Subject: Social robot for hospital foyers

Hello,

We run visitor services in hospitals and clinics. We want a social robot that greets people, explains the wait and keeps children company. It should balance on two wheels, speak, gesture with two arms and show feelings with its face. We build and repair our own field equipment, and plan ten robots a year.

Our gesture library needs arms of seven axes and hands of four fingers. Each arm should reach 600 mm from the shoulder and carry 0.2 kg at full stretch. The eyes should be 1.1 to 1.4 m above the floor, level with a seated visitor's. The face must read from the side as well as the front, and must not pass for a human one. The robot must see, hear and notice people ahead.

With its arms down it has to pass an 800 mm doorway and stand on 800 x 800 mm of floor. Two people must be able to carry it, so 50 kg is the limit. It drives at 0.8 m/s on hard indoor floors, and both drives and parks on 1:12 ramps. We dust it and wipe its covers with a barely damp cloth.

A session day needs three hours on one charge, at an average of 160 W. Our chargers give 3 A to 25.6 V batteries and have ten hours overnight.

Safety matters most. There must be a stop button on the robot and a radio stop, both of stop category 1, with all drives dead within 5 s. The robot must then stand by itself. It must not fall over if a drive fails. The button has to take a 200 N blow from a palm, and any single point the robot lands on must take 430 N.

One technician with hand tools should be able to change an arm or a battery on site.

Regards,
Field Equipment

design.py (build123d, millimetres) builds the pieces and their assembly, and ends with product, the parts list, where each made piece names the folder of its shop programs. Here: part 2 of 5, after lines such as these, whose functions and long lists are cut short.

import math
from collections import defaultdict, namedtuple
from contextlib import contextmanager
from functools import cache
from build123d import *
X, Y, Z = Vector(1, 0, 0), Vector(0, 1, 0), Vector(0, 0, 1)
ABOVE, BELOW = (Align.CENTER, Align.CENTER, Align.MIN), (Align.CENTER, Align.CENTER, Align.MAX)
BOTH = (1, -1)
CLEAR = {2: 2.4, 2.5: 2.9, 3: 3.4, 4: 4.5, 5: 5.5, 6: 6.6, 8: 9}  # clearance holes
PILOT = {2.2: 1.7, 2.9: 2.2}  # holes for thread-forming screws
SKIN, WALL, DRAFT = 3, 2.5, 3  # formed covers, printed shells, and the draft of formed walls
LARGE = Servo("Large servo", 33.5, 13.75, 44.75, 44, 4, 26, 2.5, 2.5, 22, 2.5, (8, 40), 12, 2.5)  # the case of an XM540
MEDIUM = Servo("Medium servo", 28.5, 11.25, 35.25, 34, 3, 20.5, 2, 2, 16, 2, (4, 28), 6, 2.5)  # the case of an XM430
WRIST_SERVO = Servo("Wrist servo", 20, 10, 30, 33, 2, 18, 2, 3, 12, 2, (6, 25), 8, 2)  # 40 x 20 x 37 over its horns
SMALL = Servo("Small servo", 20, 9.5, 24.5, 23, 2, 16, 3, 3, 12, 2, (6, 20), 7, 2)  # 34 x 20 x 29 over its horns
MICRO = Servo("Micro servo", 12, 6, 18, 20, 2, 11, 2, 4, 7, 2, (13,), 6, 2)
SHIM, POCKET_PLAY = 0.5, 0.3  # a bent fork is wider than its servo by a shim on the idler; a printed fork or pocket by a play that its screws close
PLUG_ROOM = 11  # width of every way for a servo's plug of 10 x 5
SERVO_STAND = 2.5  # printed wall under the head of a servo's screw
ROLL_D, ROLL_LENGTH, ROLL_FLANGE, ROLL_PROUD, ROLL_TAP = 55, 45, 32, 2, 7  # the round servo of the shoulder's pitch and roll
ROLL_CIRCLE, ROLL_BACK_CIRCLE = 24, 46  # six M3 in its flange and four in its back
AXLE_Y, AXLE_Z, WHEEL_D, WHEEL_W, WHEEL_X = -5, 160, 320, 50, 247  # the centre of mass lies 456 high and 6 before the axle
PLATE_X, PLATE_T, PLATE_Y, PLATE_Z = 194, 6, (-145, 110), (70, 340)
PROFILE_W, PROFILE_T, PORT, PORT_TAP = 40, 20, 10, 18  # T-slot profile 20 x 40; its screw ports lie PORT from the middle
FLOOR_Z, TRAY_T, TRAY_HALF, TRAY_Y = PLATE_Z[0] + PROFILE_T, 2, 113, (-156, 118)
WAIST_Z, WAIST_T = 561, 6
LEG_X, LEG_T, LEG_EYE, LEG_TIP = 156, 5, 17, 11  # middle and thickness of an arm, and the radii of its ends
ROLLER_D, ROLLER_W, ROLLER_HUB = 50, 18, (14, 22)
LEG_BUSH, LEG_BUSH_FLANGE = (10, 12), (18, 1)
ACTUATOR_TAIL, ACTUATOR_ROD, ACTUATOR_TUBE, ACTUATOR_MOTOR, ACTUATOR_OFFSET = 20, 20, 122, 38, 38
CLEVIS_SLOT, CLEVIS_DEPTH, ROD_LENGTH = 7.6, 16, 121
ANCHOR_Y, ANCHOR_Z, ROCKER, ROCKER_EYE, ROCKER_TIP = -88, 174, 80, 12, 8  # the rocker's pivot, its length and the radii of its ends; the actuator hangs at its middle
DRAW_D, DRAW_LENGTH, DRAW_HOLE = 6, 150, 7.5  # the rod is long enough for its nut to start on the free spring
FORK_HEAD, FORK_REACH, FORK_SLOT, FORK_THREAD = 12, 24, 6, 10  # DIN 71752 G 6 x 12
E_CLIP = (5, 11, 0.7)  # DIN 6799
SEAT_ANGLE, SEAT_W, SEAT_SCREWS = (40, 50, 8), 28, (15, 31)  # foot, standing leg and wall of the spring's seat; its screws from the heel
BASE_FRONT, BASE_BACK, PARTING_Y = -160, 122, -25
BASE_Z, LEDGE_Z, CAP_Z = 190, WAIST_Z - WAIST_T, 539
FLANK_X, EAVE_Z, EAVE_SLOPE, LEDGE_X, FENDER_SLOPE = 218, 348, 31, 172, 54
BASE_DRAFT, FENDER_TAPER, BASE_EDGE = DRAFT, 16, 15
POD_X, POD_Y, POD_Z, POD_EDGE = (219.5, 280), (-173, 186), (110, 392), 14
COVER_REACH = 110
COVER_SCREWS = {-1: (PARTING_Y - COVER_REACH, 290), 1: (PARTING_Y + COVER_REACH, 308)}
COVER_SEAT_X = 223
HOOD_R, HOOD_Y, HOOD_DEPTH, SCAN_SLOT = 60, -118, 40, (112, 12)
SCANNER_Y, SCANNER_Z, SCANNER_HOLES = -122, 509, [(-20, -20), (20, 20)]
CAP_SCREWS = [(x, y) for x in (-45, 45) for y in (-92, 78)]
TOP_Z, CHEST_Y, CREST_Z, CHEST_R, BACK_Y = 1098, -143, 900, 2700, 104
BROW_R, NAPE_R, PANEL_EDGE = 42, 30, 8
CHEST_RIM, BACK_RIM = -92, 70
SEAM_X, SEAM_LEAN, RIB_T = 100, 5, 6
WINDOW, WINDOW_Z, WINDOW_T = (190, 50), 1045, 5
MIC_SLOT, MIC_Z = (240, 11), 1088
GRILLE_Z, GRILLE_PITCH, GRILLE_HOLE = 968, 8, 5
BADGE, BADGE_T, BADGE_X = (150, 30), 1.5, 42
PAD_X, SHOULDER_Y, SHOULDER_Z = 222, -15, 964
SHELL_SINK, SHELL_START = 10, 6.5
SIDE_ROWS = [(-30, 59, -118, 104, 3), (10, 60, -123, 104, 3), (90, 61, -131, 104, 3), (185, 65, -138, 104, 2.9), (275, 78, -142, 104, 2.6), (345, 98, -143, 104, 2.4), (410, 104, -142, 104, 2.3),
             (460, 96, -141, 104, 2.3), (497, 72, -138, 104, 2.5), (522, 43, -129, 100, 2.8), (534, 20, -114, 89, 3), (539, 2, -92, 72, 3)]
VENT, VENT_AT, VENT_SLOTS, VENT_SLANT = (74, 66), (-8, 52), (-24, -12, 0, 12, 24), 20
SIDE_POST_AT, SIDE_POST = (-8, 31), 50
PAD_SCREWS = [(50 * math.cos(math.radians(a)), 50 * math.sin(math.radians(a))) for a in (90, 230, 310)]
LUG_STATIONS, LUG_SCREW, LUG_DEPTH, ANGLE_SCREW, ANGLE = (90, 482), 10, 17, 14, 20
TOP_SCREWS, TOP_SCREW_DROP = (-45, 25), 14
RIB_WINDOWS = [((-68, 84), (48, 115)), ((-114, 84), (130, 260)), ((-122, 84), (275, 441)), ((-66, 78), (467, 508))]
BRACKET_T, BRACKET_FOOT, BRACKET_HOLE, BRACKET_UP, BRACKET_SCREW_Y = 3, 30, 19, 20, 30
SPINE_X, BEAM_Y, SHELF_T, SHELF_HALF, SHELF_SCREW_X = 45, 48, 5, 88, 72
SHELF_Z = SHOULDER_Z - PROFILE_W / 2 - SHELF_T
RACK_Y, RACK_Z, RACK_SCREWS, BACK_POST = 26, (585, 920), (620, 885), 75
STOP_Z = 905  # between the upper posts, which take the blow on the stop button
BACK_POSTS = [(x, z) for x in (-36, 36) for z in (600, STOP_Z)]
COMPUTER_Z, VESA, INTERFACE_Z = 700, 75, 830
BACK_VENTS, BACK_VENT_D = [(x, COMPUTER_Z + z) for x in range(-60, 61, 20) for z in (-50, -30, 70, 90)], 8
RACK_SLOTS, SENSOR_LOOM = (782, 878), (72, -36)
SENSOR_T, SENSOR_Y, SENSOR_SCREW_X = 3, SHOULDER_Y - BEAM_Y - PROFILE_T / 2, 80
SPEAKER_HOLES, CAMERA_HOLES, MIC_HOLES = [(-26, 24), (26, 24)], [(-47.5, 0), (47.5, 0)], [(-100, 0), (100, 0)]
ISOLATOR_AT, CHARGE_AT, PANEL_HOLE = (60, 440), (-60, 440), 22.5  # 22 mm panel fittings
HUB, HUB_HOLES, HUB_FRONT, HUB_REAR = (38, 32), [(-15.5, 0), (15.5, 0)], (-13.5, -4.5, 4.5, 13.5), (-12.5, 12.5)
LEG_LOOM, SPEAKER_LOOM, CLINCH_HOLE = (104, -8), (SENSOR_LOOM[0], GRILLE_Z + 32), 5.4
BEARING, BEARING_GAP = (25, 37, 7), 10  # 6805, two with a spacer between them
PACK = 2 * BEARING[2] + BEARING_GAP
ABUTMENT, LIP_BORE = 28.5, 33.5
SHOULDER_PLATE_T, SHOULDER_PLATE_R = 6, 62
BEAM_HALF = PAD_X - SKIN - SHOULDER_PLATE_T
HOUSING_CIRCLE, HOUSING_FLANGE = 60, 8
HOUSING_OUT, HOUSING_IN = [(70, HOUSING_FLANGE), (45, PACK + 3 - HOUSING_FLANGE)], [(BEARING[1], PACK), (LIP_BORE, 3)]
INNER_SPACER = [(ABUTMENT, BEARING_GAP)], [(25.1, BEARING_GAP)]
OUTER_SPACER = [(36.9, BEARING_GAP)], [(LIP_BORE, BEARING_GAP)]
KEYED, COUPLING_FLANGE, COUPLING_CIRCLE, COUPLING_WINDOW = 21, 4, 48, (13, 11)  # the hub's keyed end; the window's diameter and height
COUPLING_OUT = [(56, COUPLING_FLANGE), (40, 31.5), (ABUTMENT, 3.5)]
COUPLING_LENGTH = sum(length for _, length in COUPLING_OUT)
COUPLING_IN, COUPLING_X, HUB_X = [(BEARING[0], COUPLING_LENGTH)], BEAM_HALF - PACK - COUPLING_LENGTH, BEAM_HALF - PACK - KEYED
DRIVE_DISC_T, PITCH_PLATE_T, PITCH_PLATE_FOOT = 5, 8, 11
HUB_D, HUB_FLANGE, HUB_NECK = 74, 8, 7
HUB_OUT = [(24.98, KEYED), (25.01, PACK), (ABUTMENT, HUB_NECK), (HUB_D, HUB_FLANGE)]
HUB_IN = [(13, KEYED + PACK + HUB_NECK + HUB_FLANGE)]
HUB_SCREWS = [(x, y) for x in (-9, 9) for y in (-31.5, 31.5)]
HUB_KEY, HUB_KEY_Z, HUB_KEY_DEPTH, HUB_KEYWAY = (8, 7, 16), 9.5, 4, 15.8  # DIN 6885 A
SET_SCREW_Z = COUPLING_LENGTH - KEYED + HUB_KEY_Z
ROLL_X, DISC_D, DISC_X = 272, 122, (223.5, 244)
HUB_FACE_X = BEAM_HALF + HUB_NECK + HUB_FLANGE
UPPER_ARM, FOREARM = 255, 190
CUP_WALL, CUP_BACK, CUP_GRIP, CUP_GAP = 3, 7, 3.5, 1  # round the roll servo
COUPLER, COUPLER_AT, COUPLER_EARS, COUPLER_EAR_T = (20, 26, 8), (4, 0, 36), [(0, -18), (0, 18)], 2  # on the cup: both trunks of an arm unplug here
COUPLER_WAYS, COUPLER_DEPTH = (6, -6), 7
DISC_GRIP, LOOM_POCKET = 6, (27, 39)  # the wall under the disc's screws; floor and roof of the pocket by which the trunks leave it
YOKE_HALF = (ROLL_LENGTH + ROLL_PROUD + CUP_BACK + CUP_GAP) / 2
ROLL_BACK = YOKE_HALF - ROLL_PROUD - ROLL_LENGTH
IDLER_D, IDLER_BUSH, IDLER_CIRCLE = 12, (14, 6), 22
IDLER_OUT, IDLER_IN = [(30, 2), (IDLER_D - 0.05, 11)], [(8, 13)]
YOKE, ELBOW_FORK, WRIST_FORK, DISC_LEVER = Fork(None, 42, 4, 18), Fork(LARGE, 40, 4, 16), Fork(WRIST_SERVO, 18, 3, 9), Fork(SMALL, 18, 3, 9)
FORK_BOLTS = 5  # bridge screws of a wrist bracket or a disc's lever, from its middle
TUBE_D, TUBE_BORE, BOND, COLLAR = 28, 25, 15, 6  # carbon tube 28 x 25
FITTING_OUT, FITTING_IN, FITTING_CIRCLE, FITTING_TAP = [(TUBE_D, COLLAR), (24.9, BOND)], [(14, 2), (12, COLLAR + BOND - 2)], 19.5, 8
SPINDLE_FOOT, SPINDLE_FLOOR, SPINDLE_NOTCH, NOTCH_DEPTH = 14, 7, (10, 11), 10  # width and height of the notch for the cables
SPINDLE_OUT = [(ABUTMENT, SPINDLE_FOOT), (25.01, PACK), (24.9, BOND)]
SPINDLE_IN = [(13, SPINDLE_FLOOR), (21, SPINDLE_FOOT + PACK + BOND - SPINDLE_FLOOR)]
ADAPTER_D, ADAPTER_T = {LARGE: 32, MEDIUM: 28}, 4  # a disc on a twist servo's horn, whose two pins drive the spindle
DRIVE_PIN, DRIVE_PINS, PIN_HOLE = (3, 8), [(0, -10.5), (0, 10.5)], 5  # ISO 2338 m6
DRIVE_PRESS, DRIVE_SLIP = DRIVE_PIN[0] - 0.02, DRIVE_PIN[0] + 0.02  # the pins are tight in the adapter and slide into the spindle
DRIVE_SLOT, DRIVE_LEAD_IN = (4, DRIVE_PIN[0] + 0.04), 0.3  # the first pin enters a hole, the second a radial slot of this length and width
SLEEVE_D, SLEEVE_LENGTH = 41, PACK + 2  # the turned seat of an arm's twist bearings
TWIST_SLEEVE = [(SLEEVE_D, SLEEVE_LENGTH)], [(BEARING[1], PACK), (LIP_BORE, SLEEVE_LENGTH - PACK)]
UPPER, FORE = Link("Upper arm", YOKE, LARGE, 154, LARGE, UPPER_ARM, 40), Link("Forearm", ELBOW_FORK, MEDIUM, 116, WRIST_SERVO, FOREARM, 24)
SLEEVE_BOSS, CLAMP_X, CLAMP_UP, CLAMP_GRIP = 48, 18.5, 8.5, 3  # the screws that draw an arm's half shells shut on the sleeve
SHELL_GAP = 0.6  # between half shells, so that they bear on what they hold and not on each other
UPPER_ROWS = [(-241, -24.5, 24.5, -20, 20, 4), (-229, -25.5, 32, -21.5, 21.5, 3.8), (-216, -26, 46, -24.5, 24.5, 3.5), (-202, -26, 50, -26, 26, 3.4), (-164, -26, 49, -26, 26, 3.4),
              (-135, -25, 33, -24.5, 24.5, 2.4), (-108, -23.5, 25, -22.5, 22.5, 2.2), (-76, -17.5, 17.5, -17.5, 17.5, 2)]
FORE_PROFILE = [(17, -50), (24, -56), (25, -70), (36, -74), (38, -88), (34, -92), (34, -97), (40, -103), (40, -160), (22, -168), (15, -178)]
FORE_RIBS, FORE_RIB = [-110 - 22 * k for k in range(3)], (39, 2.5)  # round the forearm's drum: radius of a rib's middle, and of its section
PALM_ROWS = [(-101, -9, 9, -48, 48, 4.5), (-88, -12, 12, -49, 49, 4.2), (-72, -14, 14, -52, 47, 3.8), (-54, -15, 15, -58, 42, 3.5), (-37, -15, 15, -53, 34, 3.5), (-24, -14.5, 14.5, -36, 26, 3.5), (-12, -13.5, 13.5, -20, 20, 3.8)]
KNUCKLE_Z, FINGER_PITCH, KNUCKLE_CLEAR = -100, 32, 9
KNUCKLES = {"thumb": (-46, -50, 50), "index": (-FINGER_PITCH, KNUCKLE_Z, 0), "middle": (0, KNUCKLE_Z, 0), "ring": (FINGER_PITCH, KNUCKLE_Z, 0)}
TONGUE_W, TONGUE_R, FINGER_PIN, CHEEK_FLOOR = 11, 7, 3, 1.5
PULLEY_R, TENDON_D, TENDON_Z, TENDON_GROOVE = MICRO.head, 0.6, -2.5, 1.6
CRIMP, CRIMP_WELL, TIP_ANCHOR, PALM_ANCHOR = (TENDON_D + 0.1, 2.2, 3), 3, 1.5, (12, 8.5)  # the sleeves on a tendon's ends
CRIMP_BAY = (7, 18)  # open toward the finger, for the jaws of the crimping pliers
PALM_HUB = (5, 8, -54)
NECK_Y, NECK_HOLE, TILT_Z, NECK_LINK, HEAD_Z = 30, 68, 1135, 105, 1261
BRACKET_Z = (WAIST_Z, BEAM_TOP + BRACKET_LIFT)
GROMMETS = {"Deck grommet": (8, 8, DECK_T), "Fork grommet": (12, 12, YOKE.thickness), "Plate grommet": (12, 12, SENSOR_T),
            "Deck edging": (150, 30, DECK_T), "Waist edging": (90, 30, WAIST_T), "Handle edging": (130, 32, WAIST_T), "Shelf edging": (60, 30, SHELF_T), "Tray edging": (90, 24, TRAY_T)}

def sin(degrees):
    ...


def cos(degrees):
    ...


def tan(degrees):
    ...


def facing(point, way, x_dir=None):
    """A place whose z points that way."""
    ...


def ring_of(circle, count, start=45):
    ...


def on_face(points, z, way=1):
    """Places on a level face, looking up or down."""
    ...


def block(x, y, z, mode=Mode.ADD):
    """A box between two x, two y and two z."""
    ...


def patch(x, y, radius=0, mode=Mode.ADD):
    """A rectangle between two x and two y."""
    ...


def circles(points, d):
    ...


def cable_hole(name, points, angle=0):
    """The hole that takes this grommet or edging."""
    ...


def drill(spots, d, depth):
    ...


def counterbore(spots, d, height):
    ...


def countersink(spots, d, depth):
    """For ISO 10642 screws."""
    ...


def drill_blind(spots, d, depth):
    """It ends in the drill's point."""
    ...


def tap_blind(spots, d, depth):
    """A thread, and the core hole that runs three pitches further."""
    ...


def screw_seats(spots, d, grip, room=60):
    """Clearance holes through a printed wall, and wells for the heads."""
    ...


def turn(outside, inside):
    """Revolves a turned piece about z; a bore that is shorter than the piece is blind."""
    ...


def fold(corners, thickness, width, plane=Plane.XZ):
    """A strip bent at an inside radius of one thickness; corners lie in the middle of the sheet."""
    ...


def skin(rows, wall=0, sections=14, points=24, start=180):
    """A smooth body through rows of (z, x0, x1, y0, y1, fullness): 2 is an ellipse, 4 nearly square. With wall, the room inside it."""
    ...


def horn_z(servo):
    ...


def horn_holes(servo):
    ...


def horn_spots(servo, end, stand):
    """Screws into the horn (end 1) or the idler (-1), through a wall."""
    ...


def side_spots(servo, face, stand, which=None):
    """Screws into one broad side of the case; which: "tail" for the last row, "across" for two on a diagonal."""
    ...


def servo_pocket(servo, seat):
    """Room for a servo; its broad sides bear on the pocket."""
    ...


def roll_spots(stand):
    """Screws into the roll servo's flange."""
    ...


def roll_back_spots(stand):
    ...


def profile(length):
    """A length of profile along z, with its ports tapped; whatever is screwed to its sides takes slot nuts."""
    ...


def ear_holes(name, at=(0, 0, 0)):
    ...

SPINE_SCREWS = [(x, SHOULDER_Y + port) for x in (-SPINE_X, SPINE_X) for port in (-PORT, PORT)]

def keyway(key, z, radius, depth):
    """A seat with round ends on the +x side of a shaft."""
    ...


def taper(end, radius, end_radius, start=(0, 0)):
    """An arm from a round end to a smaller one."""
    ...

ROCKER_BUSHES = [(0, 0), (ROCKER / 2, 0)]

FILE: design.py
def make_leg_rocker():
    """The pivot is its origin; the actuator pushes at its middle, and the spring's rod pulls at its tip."""
    with BuildPart() as rocker:
        with BuildSketch():
            SlotCenterPoint((ROCKER / 4, 0), (0, 0), 2 * ROCKER_EYE)
            taper((ROCKER, 0), ROCKER_EYE, ROCKER_TIP, ROCKER_BUSHES[1])
            circles(ROCKER_BUSHES, LEG_BUSH[1])
            circles([(ROCKER, 0)], DRAW_D)
        extrude(amount=LEG_T / 2, both=True)
    return rocker.part


def seat_spots(stand):
    """The screws from the side plate into the foot of a spring's seat."""
    return [facing((x, -stand, 0), -Y) for x in SEAT_SCREWS]


def make_spring_seat():
    """A length of angle with its heel on z; the foot lies along x, on the side plate."""
    foot, leg, wall = SEAT_ANGLE
    with BuildPart() as seat:
        with BuildSketch():
            patch((0, foot), (0, wall))
            patch((0, wall), (0, leg))
        extrude(amount=SEAT_W / 2, both=True)
        drill(seat_spots(0), 5, wall)
        drill([facing((0, PLATE_X - LEG_X, 0), -X)], DRAW_HOLE, wall)
    return seat.part


def make_fork_head():
    """DIN 71752; its pin lies on z, and its thread along x."""
    half = FORK_HEAD / 2
    with BuildPart() as head:
        block((-half - 1, FORK_REACH - half), (-half, half), (-half, half))
        with Locations(facing((FORK_REACH, 0, 0), X)):
            Cylinder(half - 1, half, align=BELOW)
        block((-FORK_HEAD, FORK_HEAD), (-half, half), (-FORK_SLOT / 2, FORK_SLOT / 2), Mode.SUBTRACT)
        drill([facing((FORK_REACH, 0, 0), X), Pos(0, 0, half)], DRAW_D, FORK_HEAD)
    return head.part


def make_fork_pin():
    """Its head stands on z = 0, and its groove takes an E-clip."""
    groove, _, clip = E_CLIP
    with BuildPart() as pin:
        Cylinder(4.5, 1.5, align=ABOVE)
        Cylinder(DRAW_D / 2 - 0.03, FORK_HEAD + SHIM, align=BELOW)
        with Locations((0, 0, -FORK_HEAD - SHIM - clip - 0.05)):
            Cylinder(groove / 2, 2 * clip, align=ABOVE)
            Cylinder(DRAW_D / 2 - 0.03, 2, align=BELOW)
    return pin.part


def make_leg_actuator():
    """The pin of its forked tail is the origin, the rod runs out along x, and the motor lies beside the tube toward -z."""
    half = ACTUATOR_ROD / 2
    with BuildPart() as actuator:
        Cylinder(half, ACTUATOR_ROD)
        block((0, ACTUATOR_TAIL), (-half, half), (-half, half))
        block((-half, CLEVIS_DEPTH), (-half, half), (-CLEVIS_SLOT / 2, CLEVIS_SLOT / 2), Mode.SUBTRACT)
        with BuildSketch(Plane.YZ.offset(ACTUATOR_TAIL)):
            patch((-20, 20), (-ACTUATOR_OFFSET - 20, 16), 12)
        extrude(amount=24)
        with Locations(facing((ACTUATOR_TAIL, 0, 0), X)):
            Cylinder(15, ACTUATOR_TUBE - ACTUATOR_TAIL, align=ABOVE)
        with Locations(facing((ACTUATOR_TAIL, 0, -ACTUATOR_OFFSET), X)):
            Cylinder(ACTUATOR_MOTOR / 2, 90, align=ABOVE)
        drill([facing((ACTUATOR_TUBE, 0, 0), X)], ACTUATOR_ROD + 0.1, ACTUATOR_TUBE - ACTUATOR_TAIL - 2)
        drill(on_face([(0, 0)], half), LEG_BUSH[0] + 0.05, ACTUATOR_ROD)
    return actuator.part


def make_leg_actuator_rod():
    """The pin of its clevis is the origin."""
    with BuildPart() as rod:
        with Locations(facing((-20, 0, 0), X)):
            Cylinder(ACTUATOR_ROD / 2, ROD_LENGTH - 20, align=BELOW)
        Cylinder(ACTUATOR_ROD / 2, ACTUATOR_ROD)
        block((-20, 0), (-ACTUATOR_ROD / 2, ACTUATOR_ROD / 2), (-ACTUATOR_ROD / 2, ACTUATOR_ROD / 2))
        block((-CLEVIS_DEPTH, ACTUATOR_ROD), (-ACTUATOR_ROD, ACTUATOR_ROD), (-CLEVIS_SLOT / 2, CLEVIS_SLOT / 2), Mode.SUBTRACT)
        drill(on_face([(0, 0)], ACTUATOR_ROD / 2), LEG_BUSH[0] + 0.05, ACTUATOR_ROD)
    return rod.part


def make_clevis_screw():
    """ISO 7379, shoulder 10 x 20, thread M8."""
    with BuildPart() as screw:
        Cylinder(8, 7, align=ABOVE)
        Cylinder(LEG_BUSH[0] / 2 - 0.02, ACTUATOR_ROD, align=BELOW)
        Cylinder(4, ACTUATOR_ROD + 13, align=BELOW)
        hex_socket(5, 7, 4)
    return screw.part


def make_leg_roller():
    with BuildPart() as roller:
        Cylinder(ROLLER_D / 2, ROLLER_W)
        fillet(roller.edges().filter_by(GeomType.CIRCLE), 4)
        Cylinder(ROLLER_HUB[0] / 2 + 0.05, ROLLER_W, mode=Mode.SUBTRACT)
    return roller.part


# ================================================================ Base covers
@cache
def base_body(end, inset=0, top=LEDGE_Z, end_draft=0, past=0):
    """The front (end -1) or rear (1) half of the base's skin, or of what lies inset under it; a forming tool runs past the parting."""
    depth = abs((BASE_FRONT, BASE_BACK)[end > 0] - PARTING_Y) - inset
    taper = FENDER_TAPER if end > 0 else BASE_DRAFT

    def wall(x, z, toward, lean):
        """A drafted face through (x, z) on the parting, whose outside looks toward that angle."""
        return Plane((x, PARTING_Y, z), z_dir=(cos(toward) * cos(lean), end * sin(lean), sin(toward) * cos(lean))).offset(-inset)

    def slab(*faces):
        with BuildPart() as part:
            block((0, 400), (PARTING_Y - end * past, PARTING_Y + end * depth), (0, 700))
            for face in (*faces, wall(LEDGE_X, LEDGE_Z, 90 - FENDER_SLOPE, taper), wall(0, top, 90, end_draft), wall(0, BASE_Z - 35, -90, end_draft)):
                split(bisect_by=face, keep=Keep.BOTTOM)
        return part.part

    trunk, fender = slab(wall(FLANK_X, EAVE_Z, 0, BASE_DRAFT)), slab(wall(FLANK_X, EAVE_Z, EAVE_SLOPE - 90, BASE_DRAFT))
    with BuildPart() as body:
        add([trunk, fender])
        mirror(about=Plane.YZ)
        for level, radius in ((0, 25 - inset), (1, 6 + inset), (2, 20 - inset), (3, 25 - inset)):
            lengthwise = body.edges().filter_by(lambda edge: edge.bounding_box().size.Y > depth - 1 and is_corner(body.part, edge))
            fillet(lengthwise.group_by(Axis.Z)[0], radius)
        fillet(body.faces().sort_by(Axis.Y)[-1 if end > 0 else 0].edges(), BASE_EDGE - inset)
    return body.part


def is_corner(part, edge):
    """Whether the two faces at this edge meet at an angle."""
    point = edge.position_at(0.5)
    a, b = [face.normal_at(point) for face in part.faces() if any(edge.is_same(own) for own in face.edges())]
    return a.get_angle(b) > 1


def base_cover(end):
    with BuildPart() as cover:
        add(base_body(end))
        add(base_body(end, SKIN), mode=Mode.SUBTRACT)
        block((-400, 400), (PARTING_Y + end * 0.3, end * 400), (BASE_Z, CAP_Z), Mode.INTERSECT)
        y, z = COVER_SCREWS[end]
        drill([facing((400, y, z), X)], CLEAR[5], 800)
        if end > 0:
            drill([facing((x, BASE_BACK, z), Y) for x, z in (ISOLATOR_AT, CHARGE_AT)], PANEL_HOLE, SKIN)
    return cover


def make_base_front_cover():
    return base_cover(-1).part


def make_base_rear_cover():
    return base_cover(1).part


def make_waist_cap():
    """The top of the base, with the hood and cradle of the laser scanner."""
    with BuildPart() as cap:
        add([base_body(end) for end in BOTH])
        split(bisect_by=Plane.XY.offset(CAP_Z + 0.4))
        with BuildPart():
            add([base_body(end, SKIN + 0.5) for end in BOTH])
            block((-400, 400), (-400, 400), (CAP_Z - 8, CAP_Z + 1), Mode.INTERSECT)
        add([base_body(end, 2 * SKIN) for end in BOTH], mode=Mode.SUBTRACT)
        with BuildSketch(Plane.XY.offset(CAP_Z)):
            patch((-139, 139), (-84, 52), 4)
        extrude(amount=30, mode=Mode.SUBTRACT)
        for inset, mode in ((0, Mode.ADD), (WALL, Mode.SUBTRACT)):
            add(hood_body(inset), mode=mode)
        block((-SCAN_SLOT[0] / 2, SCAN_SLOT[0] / 2), (HOOD_Y - 8, BASE_FRONT), (WAIST_Z, WAIST_Z + SCAN_SLOT[1]), Mode.SUBTRACT)
        block((-30, 30), (SCANNER_Y - 26, SCANNER_Y + 26), (SCANNER_Z - 4, LEDGE_Z - 2 * SKIN + 1))  # cradle
        block((-26, 26), (SCANNER_Y - 27, SCANNER_Y + 27), (SCANNER_Z, LEDGE_Z - 2 * SKIN), Mode.SUBTRACT)
        block((-22, 22), (SCANNER_Y - 22, -80), (CAP_Z, LEDGE_Z + 1), Mode.SUBTRACT)
        drill(on_face([(x, SCANNER_Y + y) for x, y in SCANNER_HOLES], SCANNER_Z), CLEAR[3], 4)
        with Locations(*on_face(CAP_SCREWS, LEDGE_Z)):
            Cylinder(4, 10, align=BELOW)
        drill(on_face(CAP_SCREWS, LEDGE_Z), PILOT[2.9], 10)
    return cap.part


def hood_body(inset):
    with BuildPart() as hood:
        with BuildSketch(Plane.XY.offset(LEDGE_Z)):
            with Locations((0, HOOD_Y)):
                Ellipse(HOOD_R - inset, HOOD_DEPTH - inset)
            patch((0, HOOD_R), (HOOD_Y, BASE_FRONT - 10), mode=Mode.INTERSECT)
            patch((0, HOOD_R - inset), (HOOD_Y, HOOD_Y + 14))
        revolve(axis=Axis((0, 0, LEDGE_Z), -Y), revolution_arc=180)
        if not inset:
            extrude(hood.faces().filter_by(Plane.XY), amount=SKIN)
    return hood.part


FLANK_AT_SCREW = FLANK_X - COVER_REACH * tan(BASE_DRAFT)


def flank_plane(end, inset=0):
    return Plane((FLANK_X, PARTING_Y, 0), z_dir=(cos(BASE_DRAFT), end * sin(BASE_DRAFT), 0)).offset(-inset)


def make_cover_spacer():
    """Between side plate and cover."""
    length = FLANK_AT_SCREW - SKIN / cos(BASE_DRAFT) - PLATE_X - PLATE_T
    with BuildPart() as spacer:
        Cylinder(7, length + 1, align=ABOVE)
        split(bisect_by=Plane((0, 0, length), z_dir=(sin(BASE_DRAFT), 0, cos(BASE_DRAFT))), keep=Keep.BOTTOM)
        counterbore([Pos()], CLEAR[4], length + 1)
    return spacer.part


def pod_body(inset):
    with BuildPart() as pod:
        with BuildSketch(Plane.YZ.offset(POD_X[0] - inset)) as outline:
            with BuildLine():
                front, back, top = POD_Y[0] + inset, POD_Y[1] - inset, POD_Z[1] - inset
                Polyline((PARTING_Y, top), (front, top), (front, POD_Z[0] - inset), (back, POD_Z[0] - inset), (back, AXLE_Z + 20))
                TangentArc((back, AXLE_Z + 20), (PARTING_Y, top), tangent=(0, 1))
            make_face()
        extrude(amount=POD_X[1] - POD_X[0], dir=X)
        fillet([edge for edge in pod.faces().sort_by(Axis.X)[-1].edges() if POD_Z[0] + 1 < edge.center().Z < top - 1], POD_EDGE - inset)
        split(bisect_by=Plane((FLANK_X, 0, EAVE_Z), z_dir=(-sin(EAVE_SLOPE), 0, cos(EAVE_SLOPE))).offset(-2 - inset), keep=Keep.BOTTOM)
    return pod.part


@cache
def make_left_wheel_cover():
    with BuildPart() as cover:
        add(pod_body(0))
        add(pod_body(SKIN), mode=Mode.SUBTRACT)
        for end, (y, z) in COVER_SCREWS.items():
            with BuildPart():
                with Locations(facing((POD_X[1] - 1, y, z), X)):
                    Cylinder(6.5, POD_X[1] - PLATE_X, align=BELOW)
                split(bisect_by=flank_plane(end))
            screw_seats([facing((COVER_SEAT_X, y, z), X)], 4, 12)
        with BuildSketch(Plane.YZ.offset(POD_X[1])):
            with Locations((AXLE_Y, AXLE_Z)):
                with PolarLocations(92, 5, 10, 160, endpoint=True):
                    SlotOverall(80, 8)
        extrude(amount=-SKIN, mode=Mode.SUBTRACT)
    return cover.part


def mirrored(part, plane):
    with BuildPart() as other:
        add(part)
        mirror(about=plane, mode=Mode.REPLACE)
    return other.part


def make_right_wheel_cover():
    return mirrored(make_left_wheel_cover(), Plane.YZ)


# ================================================================ Torso
def seam(side):
    """The plane of a black seam: x runs rearward, y up along it, z toward the robot's left."""
    return Plane((side * SEAM_X, 0, WAIST_Z), x_dir=Y, z_dir=(cos(SEAM_LEAN), 0, -side * sin(SEAM_LEAN)))


def rib_x(z):
    """The inner face of the left rib at that height."""
    return SEAM_X + (z - WAIST_Z) * tan(SEAM_LEAN) - RIB_T / 2 / cos(SEAM_LEAN)


def torso_outline(inset, bottom):
    """The chest, top and back as seen from the side."""
    with BuildSketch() as outline:
        with Locations((CHEST_Y + CHEST_R, CREST_Z)):
            Circle(CHEST_R - inset)
        patch((CHEST_Y - 10, BACK_Y - inset), (bottom, TOP_Z - inset), mode=Mode.INTERSECT)
        fillet(outline.vertices().group_by(Axis.Y)[-1].sort_by(Axis.X)[0], BROW_R - inset)
        fillet(outline.vertices().group_by(Axis.Y)[-1].sort_by(Axis.X)[-1], NAPE_R - inset)
    return outline.sketch


def panel_body(end, inset=0, past=0):
    """The chest (end -1) or back (1) between the ribs, with drafted sides that run past its rim."""
    rim, outline = (CHEST_RIM, BACK_RIM)[end > 0], torso_outline(inset, WAIST_Z - 25)
    with BuildPart() as body:
        extrude(Plane.YZ * outline, amount=200, both=True)
        split(bisect_by=Plane((0, rim - end * past, 0), z_dir=Y * end))
        for side in BOTH:
            outward = seam(side).z_dir * side
            split(bisect_by=Plane(seam(side).origin + Y * rim - outward * (RIB_T / 2 + 0.5), z_dir=outward * cos(DRAFT) + Y * end * sin(DRAFT)).offset(-inset), keep=Keep.BOTTOM)
        flanks = body.faces().filter_by(lambda face: abs(face.normal_at().X) > 0.9)
        fillet([edge for edge in flanks.edges() if edge.center().Z > WAIST_Z and abs(edge.center().Y - rim + end * past) > 0.01], PANEL_EDGE - inset)
    return body.part


def panel(end):
    with BuildPart() as shell:
        add(panel_body(end))
        add(panel_body(end, SKIN, 1), mode=Mode.SUBTRACT)
        split(bisect_by=Plane.XY.offset(WAIST_Z + 1))
    return shell.part


GRILLE = [(GRILLE_PITCH * (i + j / 2), GRILLE_Z + GRILLE_PITCH * j * cos(30)) for j in range(-3, 4) for i in range(-3, 4) if abs(i + j) <= 3]


def chest_openings():
    """The camera's window, the microphones' slot, and the arch over the scanner's hood."""
    with BuildSketch() as openings:
        with Locations((0, WINDOW_Z)):
            SlotOverall(*WINDOW)
        with Locations((0, MIC_Z)):
            SlotOverall(*MIC_SLOT)
        with Locations((0, LEDGE_Z)):
            Circle(HOOD_R + 5)
    return openings.sketch


def make_chest_panel():
    with BuildPart() as chest:
        add(panel(-1))
        extrude(Plane.XZ * chest_openings(), amount=200, mode=Mode.SUBTRACT)
        drill([facing((x, CHEST_Y - 1, z), -Y) for x, z in GRILLE], GRILLE_HOLE, 10)
    return chest.part


def make_back_panel():
    with BuildPart() as back:
        add(panel(1))
        drill([facing((x, BACK_Y, z), Y) for x, z in BACK_POSTS], CLEAR[4], SKIN)
        drill([facing((0, BACK_Y, STOP_Z), Y)], PANEL_HOLE, SKIN)
        drill([facing((x, BACK_Y, z), Y) for x, z in BACK_VENTS], BACK_VENT_D, SKIN)
    return back.part


def make_chest_window():
    with BuildPart() as window:
        with BuildSketch():
            SlotOverall(WINDOW[0] - 0.4, WINDOW[1] - 0.4)
        extrude(amount=WINDOW_T)
    return window.part


def make_name_plate():
    with BuildPart() as plate:
        with BuildSketch() as outline:
            Rectangle(*BADGE)
            fillet(outline.vertices().group_by(Axis.X)[0], BADGE[1] / 2 - 1)
            fillet(outline.vertices().group_by(Axis.X)[-1], 2)
        extrude(amount=BADGE_T)
    return plate.part


def make_chest_lug():
    """Bonded inside the chest panel's side."""
    inner = -0.5 - (SKIN + 0.15) / cos(DRAFT)
    with BuildPart() as lug:
        with BuildSketch(Plane.XZ):
            Polygon((0, inner), (-18, inner - 18 * tan(DRAFT)), (-18, -9), (-10, -LUG_DEPTH), (0, -LUG_DEPTH), align=None)
        extrude(amount=18, both=True)
        drill([lug_spot(0)], 5, 8)
    return lug.part


def lug_spot(stand):
    return facing((stand, 0, -LUG_SCREW), X)


def make_chest_angle():
    """It stays on the rib."""
    half = TRAY_T / 2
    with BuildPart() as angle:
        fold([(ANGLE, -half), (half, -half), (half, -LUG_DEPTH)], TRAY_T, ANGLE)
        drill([lug_spot(TRAY_T), Pos(ANGLE_SCREW, 0, 0)], CLEAR[4], TRAY_T)
    return angle.part


VENT_FLOOR = RIB_T / 2 + SIDE_POST + SKIN
PAD = Plane(seam(1).to_local_coords(Vector(PAD_X, SHOULDER_Y, SHOULDER_Z)), x_dir=X, z_dir=(0, sin(SEAM_LEAN), cos(SEAM_LEAN)))


@cache
def side_body(inset):
    """The skin of the left flank on its seam, with the flat shoulder pad and the recess of the vent."""
    rows = [(station, front, back, -height, height + 2 * SHELL_SINK, full) for station, height, front, back, full in SIDE_ROWS]
    flank = skin(rows, inset, 32, 40, 90).transformed((-90, 0, 0))
    with BuildPart() as recess:
        with BuildSketch(Plane.XY.offset(VENT_FLOOR - inset)):
            with Locations(VENT_AT):
                RectangleRounded(VENT[0] + 2 * inset * tan(15), VENT[1] + 2 * inset * tan(15), 12 + inset * tan(15))
        extrude(amount=15, taper=-60)
    with BuildPart() as body:
        add(flank)
        split(bisect_by=PAD.offset(-inset), keep=Keep.BOTTOM)
        add(recess.part, mode=Mode.SUBTRACT)
    return body.part


def side_openings():
    """The hole for the shoulder's hub, and the vent's slots."""
    with BuildSketch() as openings:
        with Locations((PAD.origin.X, PAD.origin.Y)):
            Circle(HUB_D / 2 + 3)
        with Locations(*[(VENT_AT[0] + x, VENT_AT[1] + 9) for x in VENT_SLOTS]):
            SlotOverall(38, 6, rotation=90 - VENT_SLANT)
    return openings.sketch


@cache
def make_left_side_shell():
    with BuildPart() as shell:
        add(side_body(0))
        add(side_body(SKIN), mode=Mode.SUBTRACT)
        block((-200, 200), (SHELL_START, 600), (RIB_T / 2 + 0.3, 200), Mode.INTERSECT)
        extrude(side_openings(), amount=200, mode=Mode.SUBTRACT)
        drill([PAD.location * Pos(x, y, 1) for x, y in PAD_SCREWS] + on_face([SIDE_POST_AT], VENT_FLOOR + 1), CLEAR[4], SKIN + 2)
    return shell.part


def make_right_side_shell():
    return mirrored(make_left_side_shell(), Plane.XY)


def bracket_place(side, z):
    return Pos(side * rib_x(z), SHOULDER_Y, z) * Rot(0, 0, 90 - 90 * side)


def bracket_spots(stand):
    """The screws in a rib bracket's leaning flange."""
    return [Rot(0, SEAM_LEAN, 0) * facing((stand, y, BRACKET_UP), X) for y in (-BRACKET_SCREW_Y, BRACKET_SCREW_Y)]


def top_spots(side, stand):
    z = TOP_Z - TOP_SCREW_DROP
    outward = seam(side).z_dir * side
    return [facing(Vector(side * rib_x(z), y, z) + outward * stand, outward) for y in TOP_SCREWS]


def make_rib_bracket():
    half = BRACKET_T / 2
    corner = (half * tan(SEAM_LEAN) - half / cos(SEAM_LEAN), half)
    with BuildPart() as bracket:
        fold([(-BRACKET_FOOT, half), corner, (corner[0] + 27 * sin(SEAM_LEAN), half + 27 * cos(SEAM_LEAN))], BRACKET_T, 2 * BEAM_Y + PROFILE_T)
        drill(on_face([(-BRACKET_HOLE, y) for y in (-BEAM_Y, BEAM_Y)], BRACKET_T), CLEAR[5], BRACKET_T)
        drill(bracket_spots(0), CLINCH_HOLE, BRACKET_T)
    return bracket.part


def make_seam_rib():
    """It carries the covers, and its edge is the black seam between them. Its windows are."""
    spots = [bracket_place(1, z) * spot for z in BRACKET_Z for spot in bracket_spots(0)] + top_spots(1, 0)
    rise = (TOP_Z - WAIST_Z) * (1 / cos(SEAM_LEAN) - 1)
    with BuildPart() as rib:
        with BuildSketch():
            with Locations((0, rise - WAIST_Z)):
                add(torso_outline(0.5, WAIST_Z - rise + 1))
            for x, y in RIB_WINDOWS:
                patch(x, y, 8, Mode.SUBTRACT)
            circles([tuple(seam(1).to_local_coords(spot.position))[:2] for spot in spots], CLEAR[4])
            circles([SIDE_POST_AT, *[(CHEST_RIM + ANGLE_SCREW, station) for station in LUG_STATIONS]], 4)
        extrude(amount=RIB_T / 2, both=True)
    return rib.part


def make_top_cover():
    with BuildPart() as cover:
        block((-200, 200), (CHEST_RIM + 0.5, BACK_RIM - 0.5), (TOP_Z - SKIN, TOP_Z))
        for side in BOTH:  # flanges and a rib
            block((side * (rib_x(TOP_Z) - 12), side * 200), (TOP_SCREWS[0] - 10, TOP_SCREWS[1] + 10), (TOP_Z - TOP_SCREW_DROP - 7, TOP_Z - 1))
        block((-200, 200), (TOP_SCREWS[0] - 1.5, TOP_SCREWS[0] + 1.5), (TOP_Z - 10, TOP_Z - 1))
        for side in BOTH:
            split(bisect_by=seam(side).offset(-side * RIB_T / 2), keep=Keep.BOTTOM if side > 0 else Keep.TOP)
            drill(top_spots(side, 0), 5, 9)
        drill(on_face([(0, NECK_Y)], TOP_Z), NECK_HOLE, SKIN)
    return cover.part


# ---- The frame inside it
PITCH_SEAT = facing((COUPLING_X - DRIVE_DISC_T - YOKE_HALF, 0, 0), X, -Z)


def shoulder_frame(side):
    """On the shoulders' axis, in the middle of the chest; x points out to that side."""
    return Pos(0, SHOULDER_Y, SHOULDER_Z) * Rot(0, 0, 90 - 90 * side)


def make_shoulder_beam():
    return profile(2 * BEAM_HALF).part


SHELF_SCREWS = [(x, SHOULDER_Y + y) for x in (-SHELF_SCREW_X, SHELF_SCREW_X) for y in (-BEAM_Y, BEAM_Y)]


def make_shoulder_shelf():
    with BuildPart() as shelf:
        with BuildSketch():
            with Locations((0, SHOULDER_Y)):
                RectangleRounded(2 * SHELF_HALF, 2 * BEAM_Y + PROFILE_T, 8)
            cable_hole("Shelf edging", [(0, SHOULDER_Y)], 90)
            for way in BOTH:  # for the sensors' cables, and for drawing a pitch servo off its hub
                patch((way * (SENSOR_LOOM[0] - 10), way * (SHELF_HALF + 10)), (SHOULDER_Y - 34, SHOULDER_Y + 22), 8, Mode.SUBTRACT)
            circles(SPINE_SCREWS, CLEAR[6])
            circles(SHELF_SCREWS, CLEAR[5])
        extrude(amount=SHELF_T)
    return shelf.part


BEAM_SCREWS = [(y, port) for y in (-BEAM_Y, BEAM_Y) for port in (-PORT, PORT)]

def make_shoulder_plate():
    with BuildPart() as plate:
        with BuildSketch():
            Circle(SHOULDER_PLATE_R)
            circles([(0, 0)], LIP_BORE)
            reach = BRACKET_Z[1] + BRACKET_UP - SHOULDER_Z - (BEAM_HALF - rib_x(BRACKET_Z[1])) * tan(SEAM_LEAN)
            for y in (-BRACKET_SCREW_Y, BRACKET_SCREW_Y):  # notches for the rib's screws
                SlotCenterPoint((1.2 * y, 1.2 * reach), (y, reach), 10, mode=Mode.SUBTRACT)
            circles(ring_of(HOUSING_CIRCLE, 6, 0) + PAD_SCREWS, 4)
        extrude(amount=SHOULDER_PLATE_T)
        countersink(on_face(BEAM_SCREWS, SHOULDER_PLATE_T), 6, SHOULDER_PLATE_T)
    return plate.part


VESA_HOLES = [(x, COMPUTER_Z + z) for x in (-VESA / 2, VESA / 2) for z in (-VESA / 2, VESA / 2)]


def make_computer_tray():
    """A channel over both spines; the computer hangs behind it on VESA 75."""
    half, x = TRAY_T / 2, SPINE_X + PROFILE_T / 2 + TRAY_T / 2
    with BuildPart() as tray:
        fold([(-x, SHOULDER_Y - 12), (-x, RACK_Y - half), (x, RACK_Y - half), (x, SHOULDER_Y - 12)], TRAY_T, RACK_Z[1] - RACK_Z[0], Plane.XY.offset(sum(RACK_Z) / 2))
        drill([facing((x + half, SHOULDER_Y + PORT, z), X) for z in RACK_SCREWS], CLEAR[4], 2 * x + TRAY_T)
        drill([facing((x, RACK_Y, z), Y) for x, z in VESA_HOLES + BACK_POSTS + ear_holes("Bus interface", (0, INTERFACE_Z, 0))], CLEAR[4], TRAY_T)
        with BuildSketch(Plane.XZ.offset(-RACK_Y)):
            with Locations(*[(0, z) for z in RACK_SLOTS]):
                SlotOverall(*GROMMETS["Tray edging"][:2])
        extrude(amount=TRAY_T, mode=Mode.SUBTRACT)
    return tray.part


SENSORS = {"Loudspeaker": (GRILLE_Z, SPEAKER_HOLES), "Depth camera": (WINDOW_Z, CAMERA_HOLES), "Microphone bar": (MIC_Z, MIC_HOLES)}


def make_sensor_plate():
    """x runs to the robot's left and y up."""
    with BuildPart() as plate:
        with BuildSketch() as outline:
            Polygon((-92, SHELF_Z + 8), (92, SHELF_Z + 8), (92, WINDOW_Z), (110, MIC_Z - 12), (110, MIC_Z + 6), (-110, MIC_Z + 6), (-110, MIC_Z - 12), (-92, WINDOW_Z), align=None)
            fillet(outline.vertices(), 5)
            circles([(x, SHOULDER_Z + PORT) for x in (-SENSOR_SCREW_X, SENSOR_SCREW_X)], CLEAR[4])
            circles([(x, z + up) for z, holes in SENSORS.values() for x, up in holes], CLEAR[3])
            circles([(-SENSOR_LOOM[0], WINDOW_Z), (SENSOR_LOOM[0], MIC_Z - 3)], 13)  # for the plugs of camera and microphones
            cable_hole("Plate grommet", [SPEAKER_LOOM])
        extrude(amount=SENSOR_T)
    return plate.part


# ================================================================ Shoulder pitch
def make_bearing_housing():
    """For both shoulders and the neck."""
    with BuildPart() as housing:
        turn(HOUSING_OUT, HOUSING_IN)
        drill(on_face(ring_of(HOUSING_CIRCLE, 6, 0), HOUSING_FLANGE), CLEAR[4], HOUSING_FLANGE)
    return housing.part


def make_inner_spacer():
    with BuildPart() as spacer:
        turn(*INNER_SPACER)
    return spacer.part


def make_outer_spacer():
    with BuildPart() as spacer:
        turn(*OUTER_SPACER)
    return spacer.part


def make_shoulder_hub():
    with BuildPart() as hub:
        turn(HUB_OUT, HUB_IN)
        keyway(HUB_KEY, HUB_KEY_Z, BEARING[0] / 2, HUB_KEY_DEPTH)
        drill(on_face(HUB_SCREWS, HUB_FACE_X - HUB_X), 4, HUB_FLANGE)
    return hub.part


def coupling_windows():
    """Either shoulder uses the one that hangs lowest."""
    return [Rot(0, 0, angle) * facing((COUPLING_OUT[1][0] / 2, 0, COUPLING_WINDOW[1]), X) for angle in (-135, -45)]


def make_shoulder_coupling():
    """It slides on the hub's key, and lets the arm's loom out of the hub."""
    with BuildPart() as coupling:
        turn(COUPLING_OUT, COUPLING_IN)
        block((0, HUB_KEYWAY), (-HUB_KEY[0] / 2, HUB_KEY[0] / 2), (0, COUPLING_LENGTH), Mode.SUBTRACT)
        drill([facing((COUPLING_OUT[1][0] / 2, 0, SET_SCREW_Z), X)], 4, 8)
        drill(coupling_windows(), COUPLING_WINDOW[0], 12)
        drill(on_face(ring_of(COUPLING_CIRCLE, 4, 0), COUPLING_FLANGE), CLEAR[3], COUPLING_FLANGE)
    return coupling.part


DRIVE_DISC_SCREWS = on_face(ring_of(ROLL_CIRCLE, 6, 0), DRIVE_DISC_T)


def make_drive_disc():
    """Between the pitch servo's flange and the coupling."""
    with BuildPart() as disc:
        with BuildSketch():
            Circle(COUPLING_OUT[0][0] / 2)
            circles(ring_of(COUPLING_CIRCLE, 4, 0), 3)
        extrude(amount=DRIVE_DISC_T)
        countersink(DRIVE_DISC_SCREWS, 3, DRIVE_DISC_T)
    return disc.part


def pitch_plate_spots():
    return [facing((x, -PROFILE_W / 2 - PITCH_PLATE_FOOT, PITCH_PLATE_T / 2), -Y) for x in (-BEAM_Y, BEAM_Y)]


def make_pitch_plate():
    """It hangs under both beams and takes the pitch servo's torque; the servo's screws are tightened last, so that it stays in line with the hub."""
    with BuildPart() as plate:
        with BuildSketch():
            patch((-BEAM_Y - PROFILE_T / 2, BEAM_Y + PROFILE_T / 2), (-PROFILE_W / 2 - PITCH_PLATE_FOOT, -PROFILE_W / 2), 2)
            patch((-ROLL_D / 2, ROLL_D / 2), (-ROLL_D / 2, ROLL_D / 2 - 3), 6)
            circles([(0, 0)], 26)
            circles(ring_of(ROLL_BACK_CIRCLE, 4), CLEAR[3])
        extrude(amount=PITCH_PLATE_T)
        drill(pitch_plate_spots(), CLEAR[4], PITCH_PLATE_FOOT)
    return plate.part


# ================================================================ Arms: they hang along -z, and x points away from the body
ROLL_SEAT = facing((0, 0, 0), -Y, Z)
DISC_SCREWS = [facing((HUB_FACE_X - ROLL_X + DISC_GRIP, y, z), X) for y, z in HUB_SCREWS]


def coupler_spots(stand):
    return [Pos(COUPLER_AT) * spot for spot in on_face(COUPLER_EARS, stand)]


def coupler_socket(k, end):
    """The floor of the socket for trunk k, toward the arm (end 1) or the body."""
    return facing((end * (COUPLER[0] / 2 - COUPLER_DEPTH), COUPLER_WAYS[k], COUPLER[2] / 2), X * end, Y)


def make_arm_coupler():
    with BuildPart() as coupler:
        with BuildSketch():
            SlotCenterPoint((0, 0), COUPLER_EARS[1], 7)
            circles(COUPLER_EARS, CLEAR[2])
        extrude(amount=COUPLER_EAR_T)
        Box(*COUPLER, align=ABOVE)
        with Locations(*[coupler_socket(k, end) for k in (0, 1) for end in BOTH]):
            Box(10, 5, COUPLER_DEPTH, align=ABOVE, mode=Mode.SUBTRACT)
    return coupler.part


def make_shoulder_disc():
    """It turns on the hub, and its cup holds the roll servo, whose axis is its origin.
    With two plugs out of the coupler and four screws out of the hub it comes off with the hanging arm, and the roll servo's plug is pulled from behind."""
    back, face, hub, cup = DISC_X[0] - ROLL_X, DISC_X[1] - ROLL_X, HUB_FACE_X - ROLL_X, ROLL_D / 2 + CUP_WALL
    with BuildPart() as disc:
        with BuildSketch() as half:
            patch((back, face), (0, DISC_D / 2))
            fillet(half.vertices().group_by(Axis.Y)[-1].sort_by(Axis.X)[-1], 9)
            patch((back, hub), (0, HUB_D / 2 + 0.3), mode=Mode.SUBTRACT)
            patch((back, face - SKIN), (HUB_D / 2 + 6, DISC_D / 2 - 6), mode=Mode.SUBTRACT)
            patch((back, back + 3), (0, DISC_D / 2 - 4), mode=Mode.SUBTRACT)
        revolve(axis=Axis.X)
        with BuildSketch(Plane.XZ.offset(ROLL_BACK - CUP_BACK)):
            Circle(cup)
            Polygon((face - 1, -cup - 8), (-10, 2 - cup), (-10, cup - 2), (face - 1, cup + 8), align=None)
        extrude(amount=CUP_BACK + ROLL_LENGTH - 3)
        with Locations(*coupler_spots(0)):
            Cylinder(3.5, 10, align=BELOW)
        counterbore([ROLL_SEAT * Pos(0, 0, ROLL_BACK)], ROLL_D + 0.4, ROLL_LENGTH + 20)
        drill([ROLL_SEAT * Pos(0, 0, ROLL_BACK)], IDLER_BUSH[0], CUP_BACK)
        block((-14, 14), (-13.5, 13.5), (-DISC_D, DISC_D), Mode.SUBTRACT)  # windows for the heat, the plug and the screws
        screw_seats(DISC_SCREWS, 4, DISC_GRIP, 30)
        screw_seats([ROLL_SEAT * spot for spot in roll_back_spots(CUP_GRIP)], 3, CUP_GRIP, 5)
        drill([facing((0, 0, 0), X)], HUB_IN[0][0], -hub)  # cable ways: to the roll servo, and over it
        with BuildSketch(Plane.XZ):
            Polygon((hub, 0), (-14, 0), (-14, LOOM_POCKET[0]), (hub + DISC_GRIP, LOOM_POCKET[0]), (hub, LOOM_POCKET[0] - DISC_GRIP), align=None)
        extrude(amount=PLUG_ROOM / 2, both=True, mode=Mode.SUBTRACT)
        block((hub + DISC_GRIP, -14), (-13.5, 13.5), LOOM_POCKET, Mode.SUBTRACT)
        drill(coupler_spots(0), PILOT[2.2], 5.5)
    return disc.part


def fork(sizes):
    """A U whose cheeks are screwed to a servo's horn and idler; the bridge lies on z = 0, and the horn toward +x."""
    servo, reach, thickness, half = sizes
    x = (horn_z(servo) if servo else YOKE_HALF) + thickness / 2
    idler = -x - (SHIM if servo else 0)
    with BuildPart() as bracket:
        fold([(idler, reach + half), (idler, thickness / 2), (x, thickness / 2), (x, reach + half)], thickness, 2 * half)
        with BuildSketch(Plane.YZ) as cheek:
            patch((-half, half), (0, reach))
            with Locations((0, reach)):
                Circle(half)
                if servo:
                    circles(horn_holes(servo), CLEAR[servo.horn_screw])
        extrude(cheek.sketch, amount=50, both=True, mode=Mode.INTERSECT)
        if sizes in (YOKE, ELBOW_FORK):
            drill(on_face(ring_of(FITTING_CIRCLE, 4), thickness), CLEAR[3], thickness)
            drill(on_face([(0, 0)], thickness), GROMMETS["Fork grommet"][0], thickness)
        else:
            drill(on_face([(-FORK_BOLTS, 0), (FORK_BOLTS, 0)], thickness), 2.5, thickness)
    return bracket.part


def shim(servo, d):
    """It fills the gap between a servo's idler and its fork."""
    with BuildPart() as disc:
        with BuildSketch():
            Circle(d / 2)
            circles(horn_holes(servo), CLEAR[servo.horn_screw])
        extrude(amount=SHIM)
    return disc


def make_large_shim():
    return shim(LARGE, 28).part


def make_small_shim():
    return shim(SMALL, 17).part


IDLER_SEAT = facing((0, 0, -YOKE_HALF - YOKE.thickness - IDLER_OUT[0][1]), Z, X)


def idler_spots(stand):
    """The screws of the idler pin, from the outer face of its flange."""
    return [IDLER_SEAT * spot for spot in on_face(ring_of(IDLER_CIRCLE, 3, 0), -stand, -1)]


def make_shoulder_yoke():
    """One cheek is screwed to the roll servo's flange; the other carries the idler pin."""
    axis = facing((0, 0, YOKE.reach), -X, Z)
    with BuildPart() as yoke:
        add(fork(YOKE))
        drill([axis * spot for spot in roll_spots(YOKE.thickness)], CLEAR[3], YOKE.thickness)
        drill([axis * spot for spot in idler_spots(-IDLER_OUT[0][1])], 3, YOKE.thickness)
        counterbore([axis * IDLER_SEAT], IDLER_D, 2 * YOKE.thickness)
    return yoke.part


def make_idler_pin():
    """It runs in a polymer bush in the back of the cup."""
    with BuildPart() as pin:
        turn(IDLER_OUT, IDLER_IN)
        drill(on_face(ring_of(IDLER_CIRCLE, 3, 0), 0, -1), CLEAR[3], IDLER_OUT[0][1])
    return pin.part


def make_elbow_fork():
    return fork(ELBOW_FORK)


def make_wrist_bracket():
    """Two are screwed back to back in each wrist."""
    with BuildPart() as bracket:
        add(fork(WRIST_FORK))
        drill(on_face([(0, -FORK_BOLTS), (0, FORK_BOLTS)], WRIST_FORK.thickness), CLEAR[2.5], WRIST_FORK.thickness)
    return bracket.part


def make_disc_lever():
    """It carries the head's upper or lower disc.."""
    return fork(DISC_LEVER)


def adapter_spots(servo):
    return horn_spots(servo, 1, ADAPTER_T - horn_z(servo))


def horn_adapter(servo):
    with BuildPart() as adapter:
        with BuildSketch():
            Circle(ADAPTER_D[servo] / 2)
            circles(DRIVE_PINS, DRIVE_PRESS)
        extrude(amount=ADAPTER_T)
        countersink(adapter_spots(servo), servo.horn_screw, ADAPTER_T)
    return adapter


def make_large_horn_adapter():
    return horn_adapter(LARGE).part


def make_medium_horn_adapter():
    return horn_adapter(MEDIUM).part


def make_twist_sleeve():
    with BuildPart() as sleeve:
        turn(*TWIST_SLEEVE)
    return sleeve.part


def make_tube_fitting():
    with BuildPart() as fitting:
        turn(FITTING_OUT, FITTING_IN)
        tap_blind(on_face(ring_of(FITTING_CIRCLE, 4), 0, -1), 3, FITTING_TAP)
    return fitting.part


def make_twist_spindle():
    """It lifts off the pins of its servo."""
    with BuildPart() as spindle:
        turn(SPINDLE_OUT, SPINDLE_IN)
        keyway((SPINDLE_NOTCH[0], 0, 2 * SPINDLE_NOTCH[1]), 0, ABUTMENT / 2, NOTCH_DEPTH)
        drill_blind(on_face(DRIVE_PINS[:1], 0, -1), DRIVE_SLIP, PIN_HOLE)
        with BuildSketch():
            with Locations(DRIVE_PINS[1]):
                SlotOverall(*DRIVE_SLOT, rotation=90)
        extrude(amount=PIN_HOLE, mode=Mode.SUBTRACT)
        chamfer(spindle.faces().sort_by(Axis.Z)[0].inner_wires().edges(), DRIVE_LEAD_IN)
    return spindle.part


def tube_length(link):
    return link.foot - SPINDLE_FOOT - PACK - link.fork.reach - COLLAR


def make_tube(length):
    with BuildPart() as tube:
        Cylinder(TUBE_D / 2, length, align=ABOVE)
        counterbore([Pos()], TUBE_BORE, length)
    return tube.part


def twist_seat(link):
    return Pos(0, 0, -link.foot - ADAPTER_T - horn_z(link.twist))


def end_seat(length):
    """The servo at the far end of a link: its axis along x, its tail up."""
    return facing((0, 0, -length), X, Z)


def shell_spots(link, face):
    """The screws that hold the half shell on the side face of y to the twist servo, and to the servo at the link's end."""
    return ([twist_seat(link) * spot for spot in side_spots(link.twist, face, SERVO_STAND, "across")], [end_seat(link.length) * spot for spot in side_spots(link.end, -face, SERVO_STAND, "tail")])


def clamp_spots(link):
    return [facing((x, CLAMP_GRIP + SHELL_GAP / 2, SPINDLE_FOOT + PACK + CLAMP_UP - link.foot), Y) for x in (-CLAMP_X, CLAMP_X)]


def lane_y(link):
    """Where the leads pass the twist servo."""
    return -link.twist.width / 2 - 1.75


def arm_shell(outer, inner, link):
    """A link's shell round the sleeve of its twist bearings and its two servos."""
    low, top, servo, length = SPINDLE_FOOT - link.foot, outer.bounding_box().max.Z, link.end, link.length
    screws = [shell_spots(link, face) for face in BOTH]
    with BuildPart() as room:
        add(inner)
        counterbore([Pos(0, 0, low)], SLEEVE_BOSS, SLEEVE_LENGTH + WALL)
        for z in (low - 2, low + SLEEVE_LENGTH):
            block((-60, 60), (-60, 60), (z, z + WALL), Mode.SUBTRACT)
        block((-60, 60), (-12, 7), (low + PACK, low + PACK + CLAMP_UP + 5), Mode.SUBTRACT)
        block((-60, 60), (-60, 60), (top - 4, top + 10), Mode.SUBTRACT)
        block((-60, 60), (-60, 60), (-length, servo.tail - length + 1), Mode.SUBTRACT)
        counterbore([spot * Pos(0, 0, -SERVO_STAND - 1) for twist, _ in screws for spot in twist], 9, 40)
    with BuildPart() as shell:
        add(outer)
        add(room.part, mode=Mode.SUBTRACT)
        counterbore([Pos(0, 0, low - 3)], LIP_BORE, 4)
        counterbore([Pos(0, 0, low)], TUBE_D + 1.2, 200)
        counterbore([Pos(0, 0, low)], SLEEVE_D, SLEEVE_LENGTH + POCKET_PLAY)
        servo_pocket(link.twist, twist_seat(link))
        servo_pocket(servo, end_seat(length))
        counterbore([facing((way * (servo.height / 2 + 0.3), 0, -length), X * way) for way in BOTH], 2 * link.relief, 50)
        way = (-length, servo.tail - length + 2)  # for the end servo's plug, and for the leads that pass the twist servo
        block((servo.height / 2, link.twist.tail), (-PLUG_ROOM / 2, PLUG_ROOM / 2), way, Mode.SUBTRACT)
        block((servo.height / 2, servo.height / 2 + PLUG_ROOM), (lane_y(link) - 2, 0), way, Mode.SUBTRACT)
        for twist, end in screws:
            screw_seats(twist, link.twist.side_screw, SERVO_STAND)
            screw_seats(end, servo.side_screw, SERVO_STAND)
        screw_seats(clamp_spots(link), 3, CLAMP_GRIP - 0.5)
        drill(clamp_spots(link), PILOT[2.9], 14)
    return shell.part


def half_of(shell, plane):
    with BuildPart() as half:
        add(shell)
        split(bisect_by=plane.offset(SHELL_GAP / 2))
    return half.part


@cache
def upper_arm_shell():
    return arm_shell(skin(UPPER_ROWS), skin(UPPER_ROWS, WALL), UPPER)


def make_upper_arm_shell():
    return half_of(upper_arm_shell(), Plane.XZ)


def make_upper_arm_cover():
    return half_of(upper_arm_shell(), Plane.ZX)


def collar_body(inset):
    with BuildPart() as collar:
        with BuildSketch(Plane.XZ) as half:
            Polygon((-10, FORE_PROFILE[0][1]), *FORE_PROFILE, (-10, FORE_PROFILE[-1][1]), align=None)
            fillet(half.vertices().filter_by(lambda corner: corner.X > 0), 3)
            if inset:
                offset(amount=-inset)
            patch((0, 50), (0, -FOREARM), mode=Mode.INTERSECT)
        revolve(axis=Axis.Z)
        if not inset:
            with Locations(*[(0, 0, z) for z in FORE_RIBS]):
                Torus(*FORE_RIB)
    return collar.part


@cache
def forearm_shell():
    return arm_shell(collar_body(0), collar_body(WALL - 0.3), FORE)


def make_forearm_shell():
    return half_of(forearm_shell(), Plane.XZ)


def make_forearm_cover():
    return half_of(forearm_shell(), Plane.ZX)


# ================================================================ Hands
PALM_SEAT = facing((0, 0, 0), Y, -Z)
PALM_HUB_SEAT = facing(PALM_HUB, -X, -Y)


def knuckle(name, palmar=-1):
    """A finger's frame: x along it, y toward the palm, which lies on that side of the hand's x."""
    y, z, spread = KNUCKLES[name]
    along = Vector(0, -sin(spread), -cos(spread))
    return facing((0, y, z), along.cross(X * palmar), along)


def palm_anchor(way):
    return facing((-PALM_ANCHOR[0], way * PALM_ANCHOR[1], 0), Y * way)


def palm_spots(face):
    """The screws that hold the half on that side of x to the wrist servo and the finger servos."""
    seats = [(WRIST_SERVO, PALM_SEAT)] + [(MICRO, knuckle(name) * Rot(0, 0, 180)) for name in KNUCKLES]
    spots = [seat * spot for servo, seat in seats for way in BOTH for spot in side_spots(servo, way, SERVO_STAND, "tail")]
    return [spot for spot in spots if spot.position.X * face > 0]


@cache
def palm_shell():
    """The inside is."""
    with BuildPart() as room:
        add(skin(PALM_ROWS, WALL, start=90))
        block((-20, 20), (-19, 19), (0, -WRIST_SERVO.tail), Mode.SUBTRACT)
        block((-20, 20), (-60, 60), (0, PALM_ROWS[-1][0] - WALL), Mode.SUBTRACT)
        with Locations(*[knuckle(name) for name in KNUCKLES]):
            Box(2 * MICRO.tail - 2, 40, FINGER_PITCH + 6, mode=Mode.SUBTRACT)
        drill([PALM_HUB_SEAT * Pos(x, y) for x, y in HUB_HOLES], 5.5, 20)
    with BuildPart() as palm:
        add(skin(PALM_ROWS, start=90))
        add(room.part, mode=Mode.SUBTRACT)
        servo_pocket(WRIST_SERVO, PALM_SEAT)
        for name in KNUCKLES:
            with Locations(knuckle(name) * Pos(-KNUCKLE_CLEAR, 0, 0)):
                Box(40, 40, FINGER_PITCH + (2 if name == "thumb" else 8), align=(Align.MIN, Align.CENTER, Align.CENTER), mode=Mode.SUBTRACT)
            servo_pocket(MICRO, knuckle(name) * Rot(0, 0, 180))
            with Locations(knuckle(name)):  # the tendon's groove, and its anchor on the back of either hand
                Box(2 * PALM_ANCHOR[0] + TENDON_GROOVE + 1, MICRO.width + 2.4, TENDON_GROOVE + 0.2, mode=Mode.SUBTRACT)
            anchors = [knuckle(name) * palm_anchor(way) for way in BOTH]
            drill(anchors, TENDON_GROOVE, PALM_ANCHOR[1])
            with Locations(*[knuckle(name) * Pos(-KNUCKLE_CLEAR, way * (PALM_ANCHOR[1] + 5), 0) for way in BOTH]):
                Box(CRIMP_BAY[0], 10, CRIMP_BAY[1], align=(Align.MAX, Align.CENTER, Align.CENTER), mode=Mode.SUBTRACT)
        block((-PLUG_ROOM / 2, PLUG_ROOM / 2), (-32, 32), (0, -WRIST_SERVO.tail + 1), Mode.SUBTRACT)
        screw_seats(palm_spots(1) + palm_spots(-1), 2, SERVO_STAND, 20)
        drill([PALM_HUB_SEAT * Pos(x, y) for x, y in HUB_HOLES], PILOT[2.2], 7)
    return palm.part


def make_palm():
    """It carries the servo hub: the back of the left hand, and the inside of the right."""
    return half_of(palm_shell(), Plane.YZ)


def make_palm_cover():
    return half_of(palm_shell(), Plane.ZY)


def finger_spots(end):
    return horn_spots(MICRO, end, CHEEK_FLOOR + POCKET_PLAY * (end < 0))
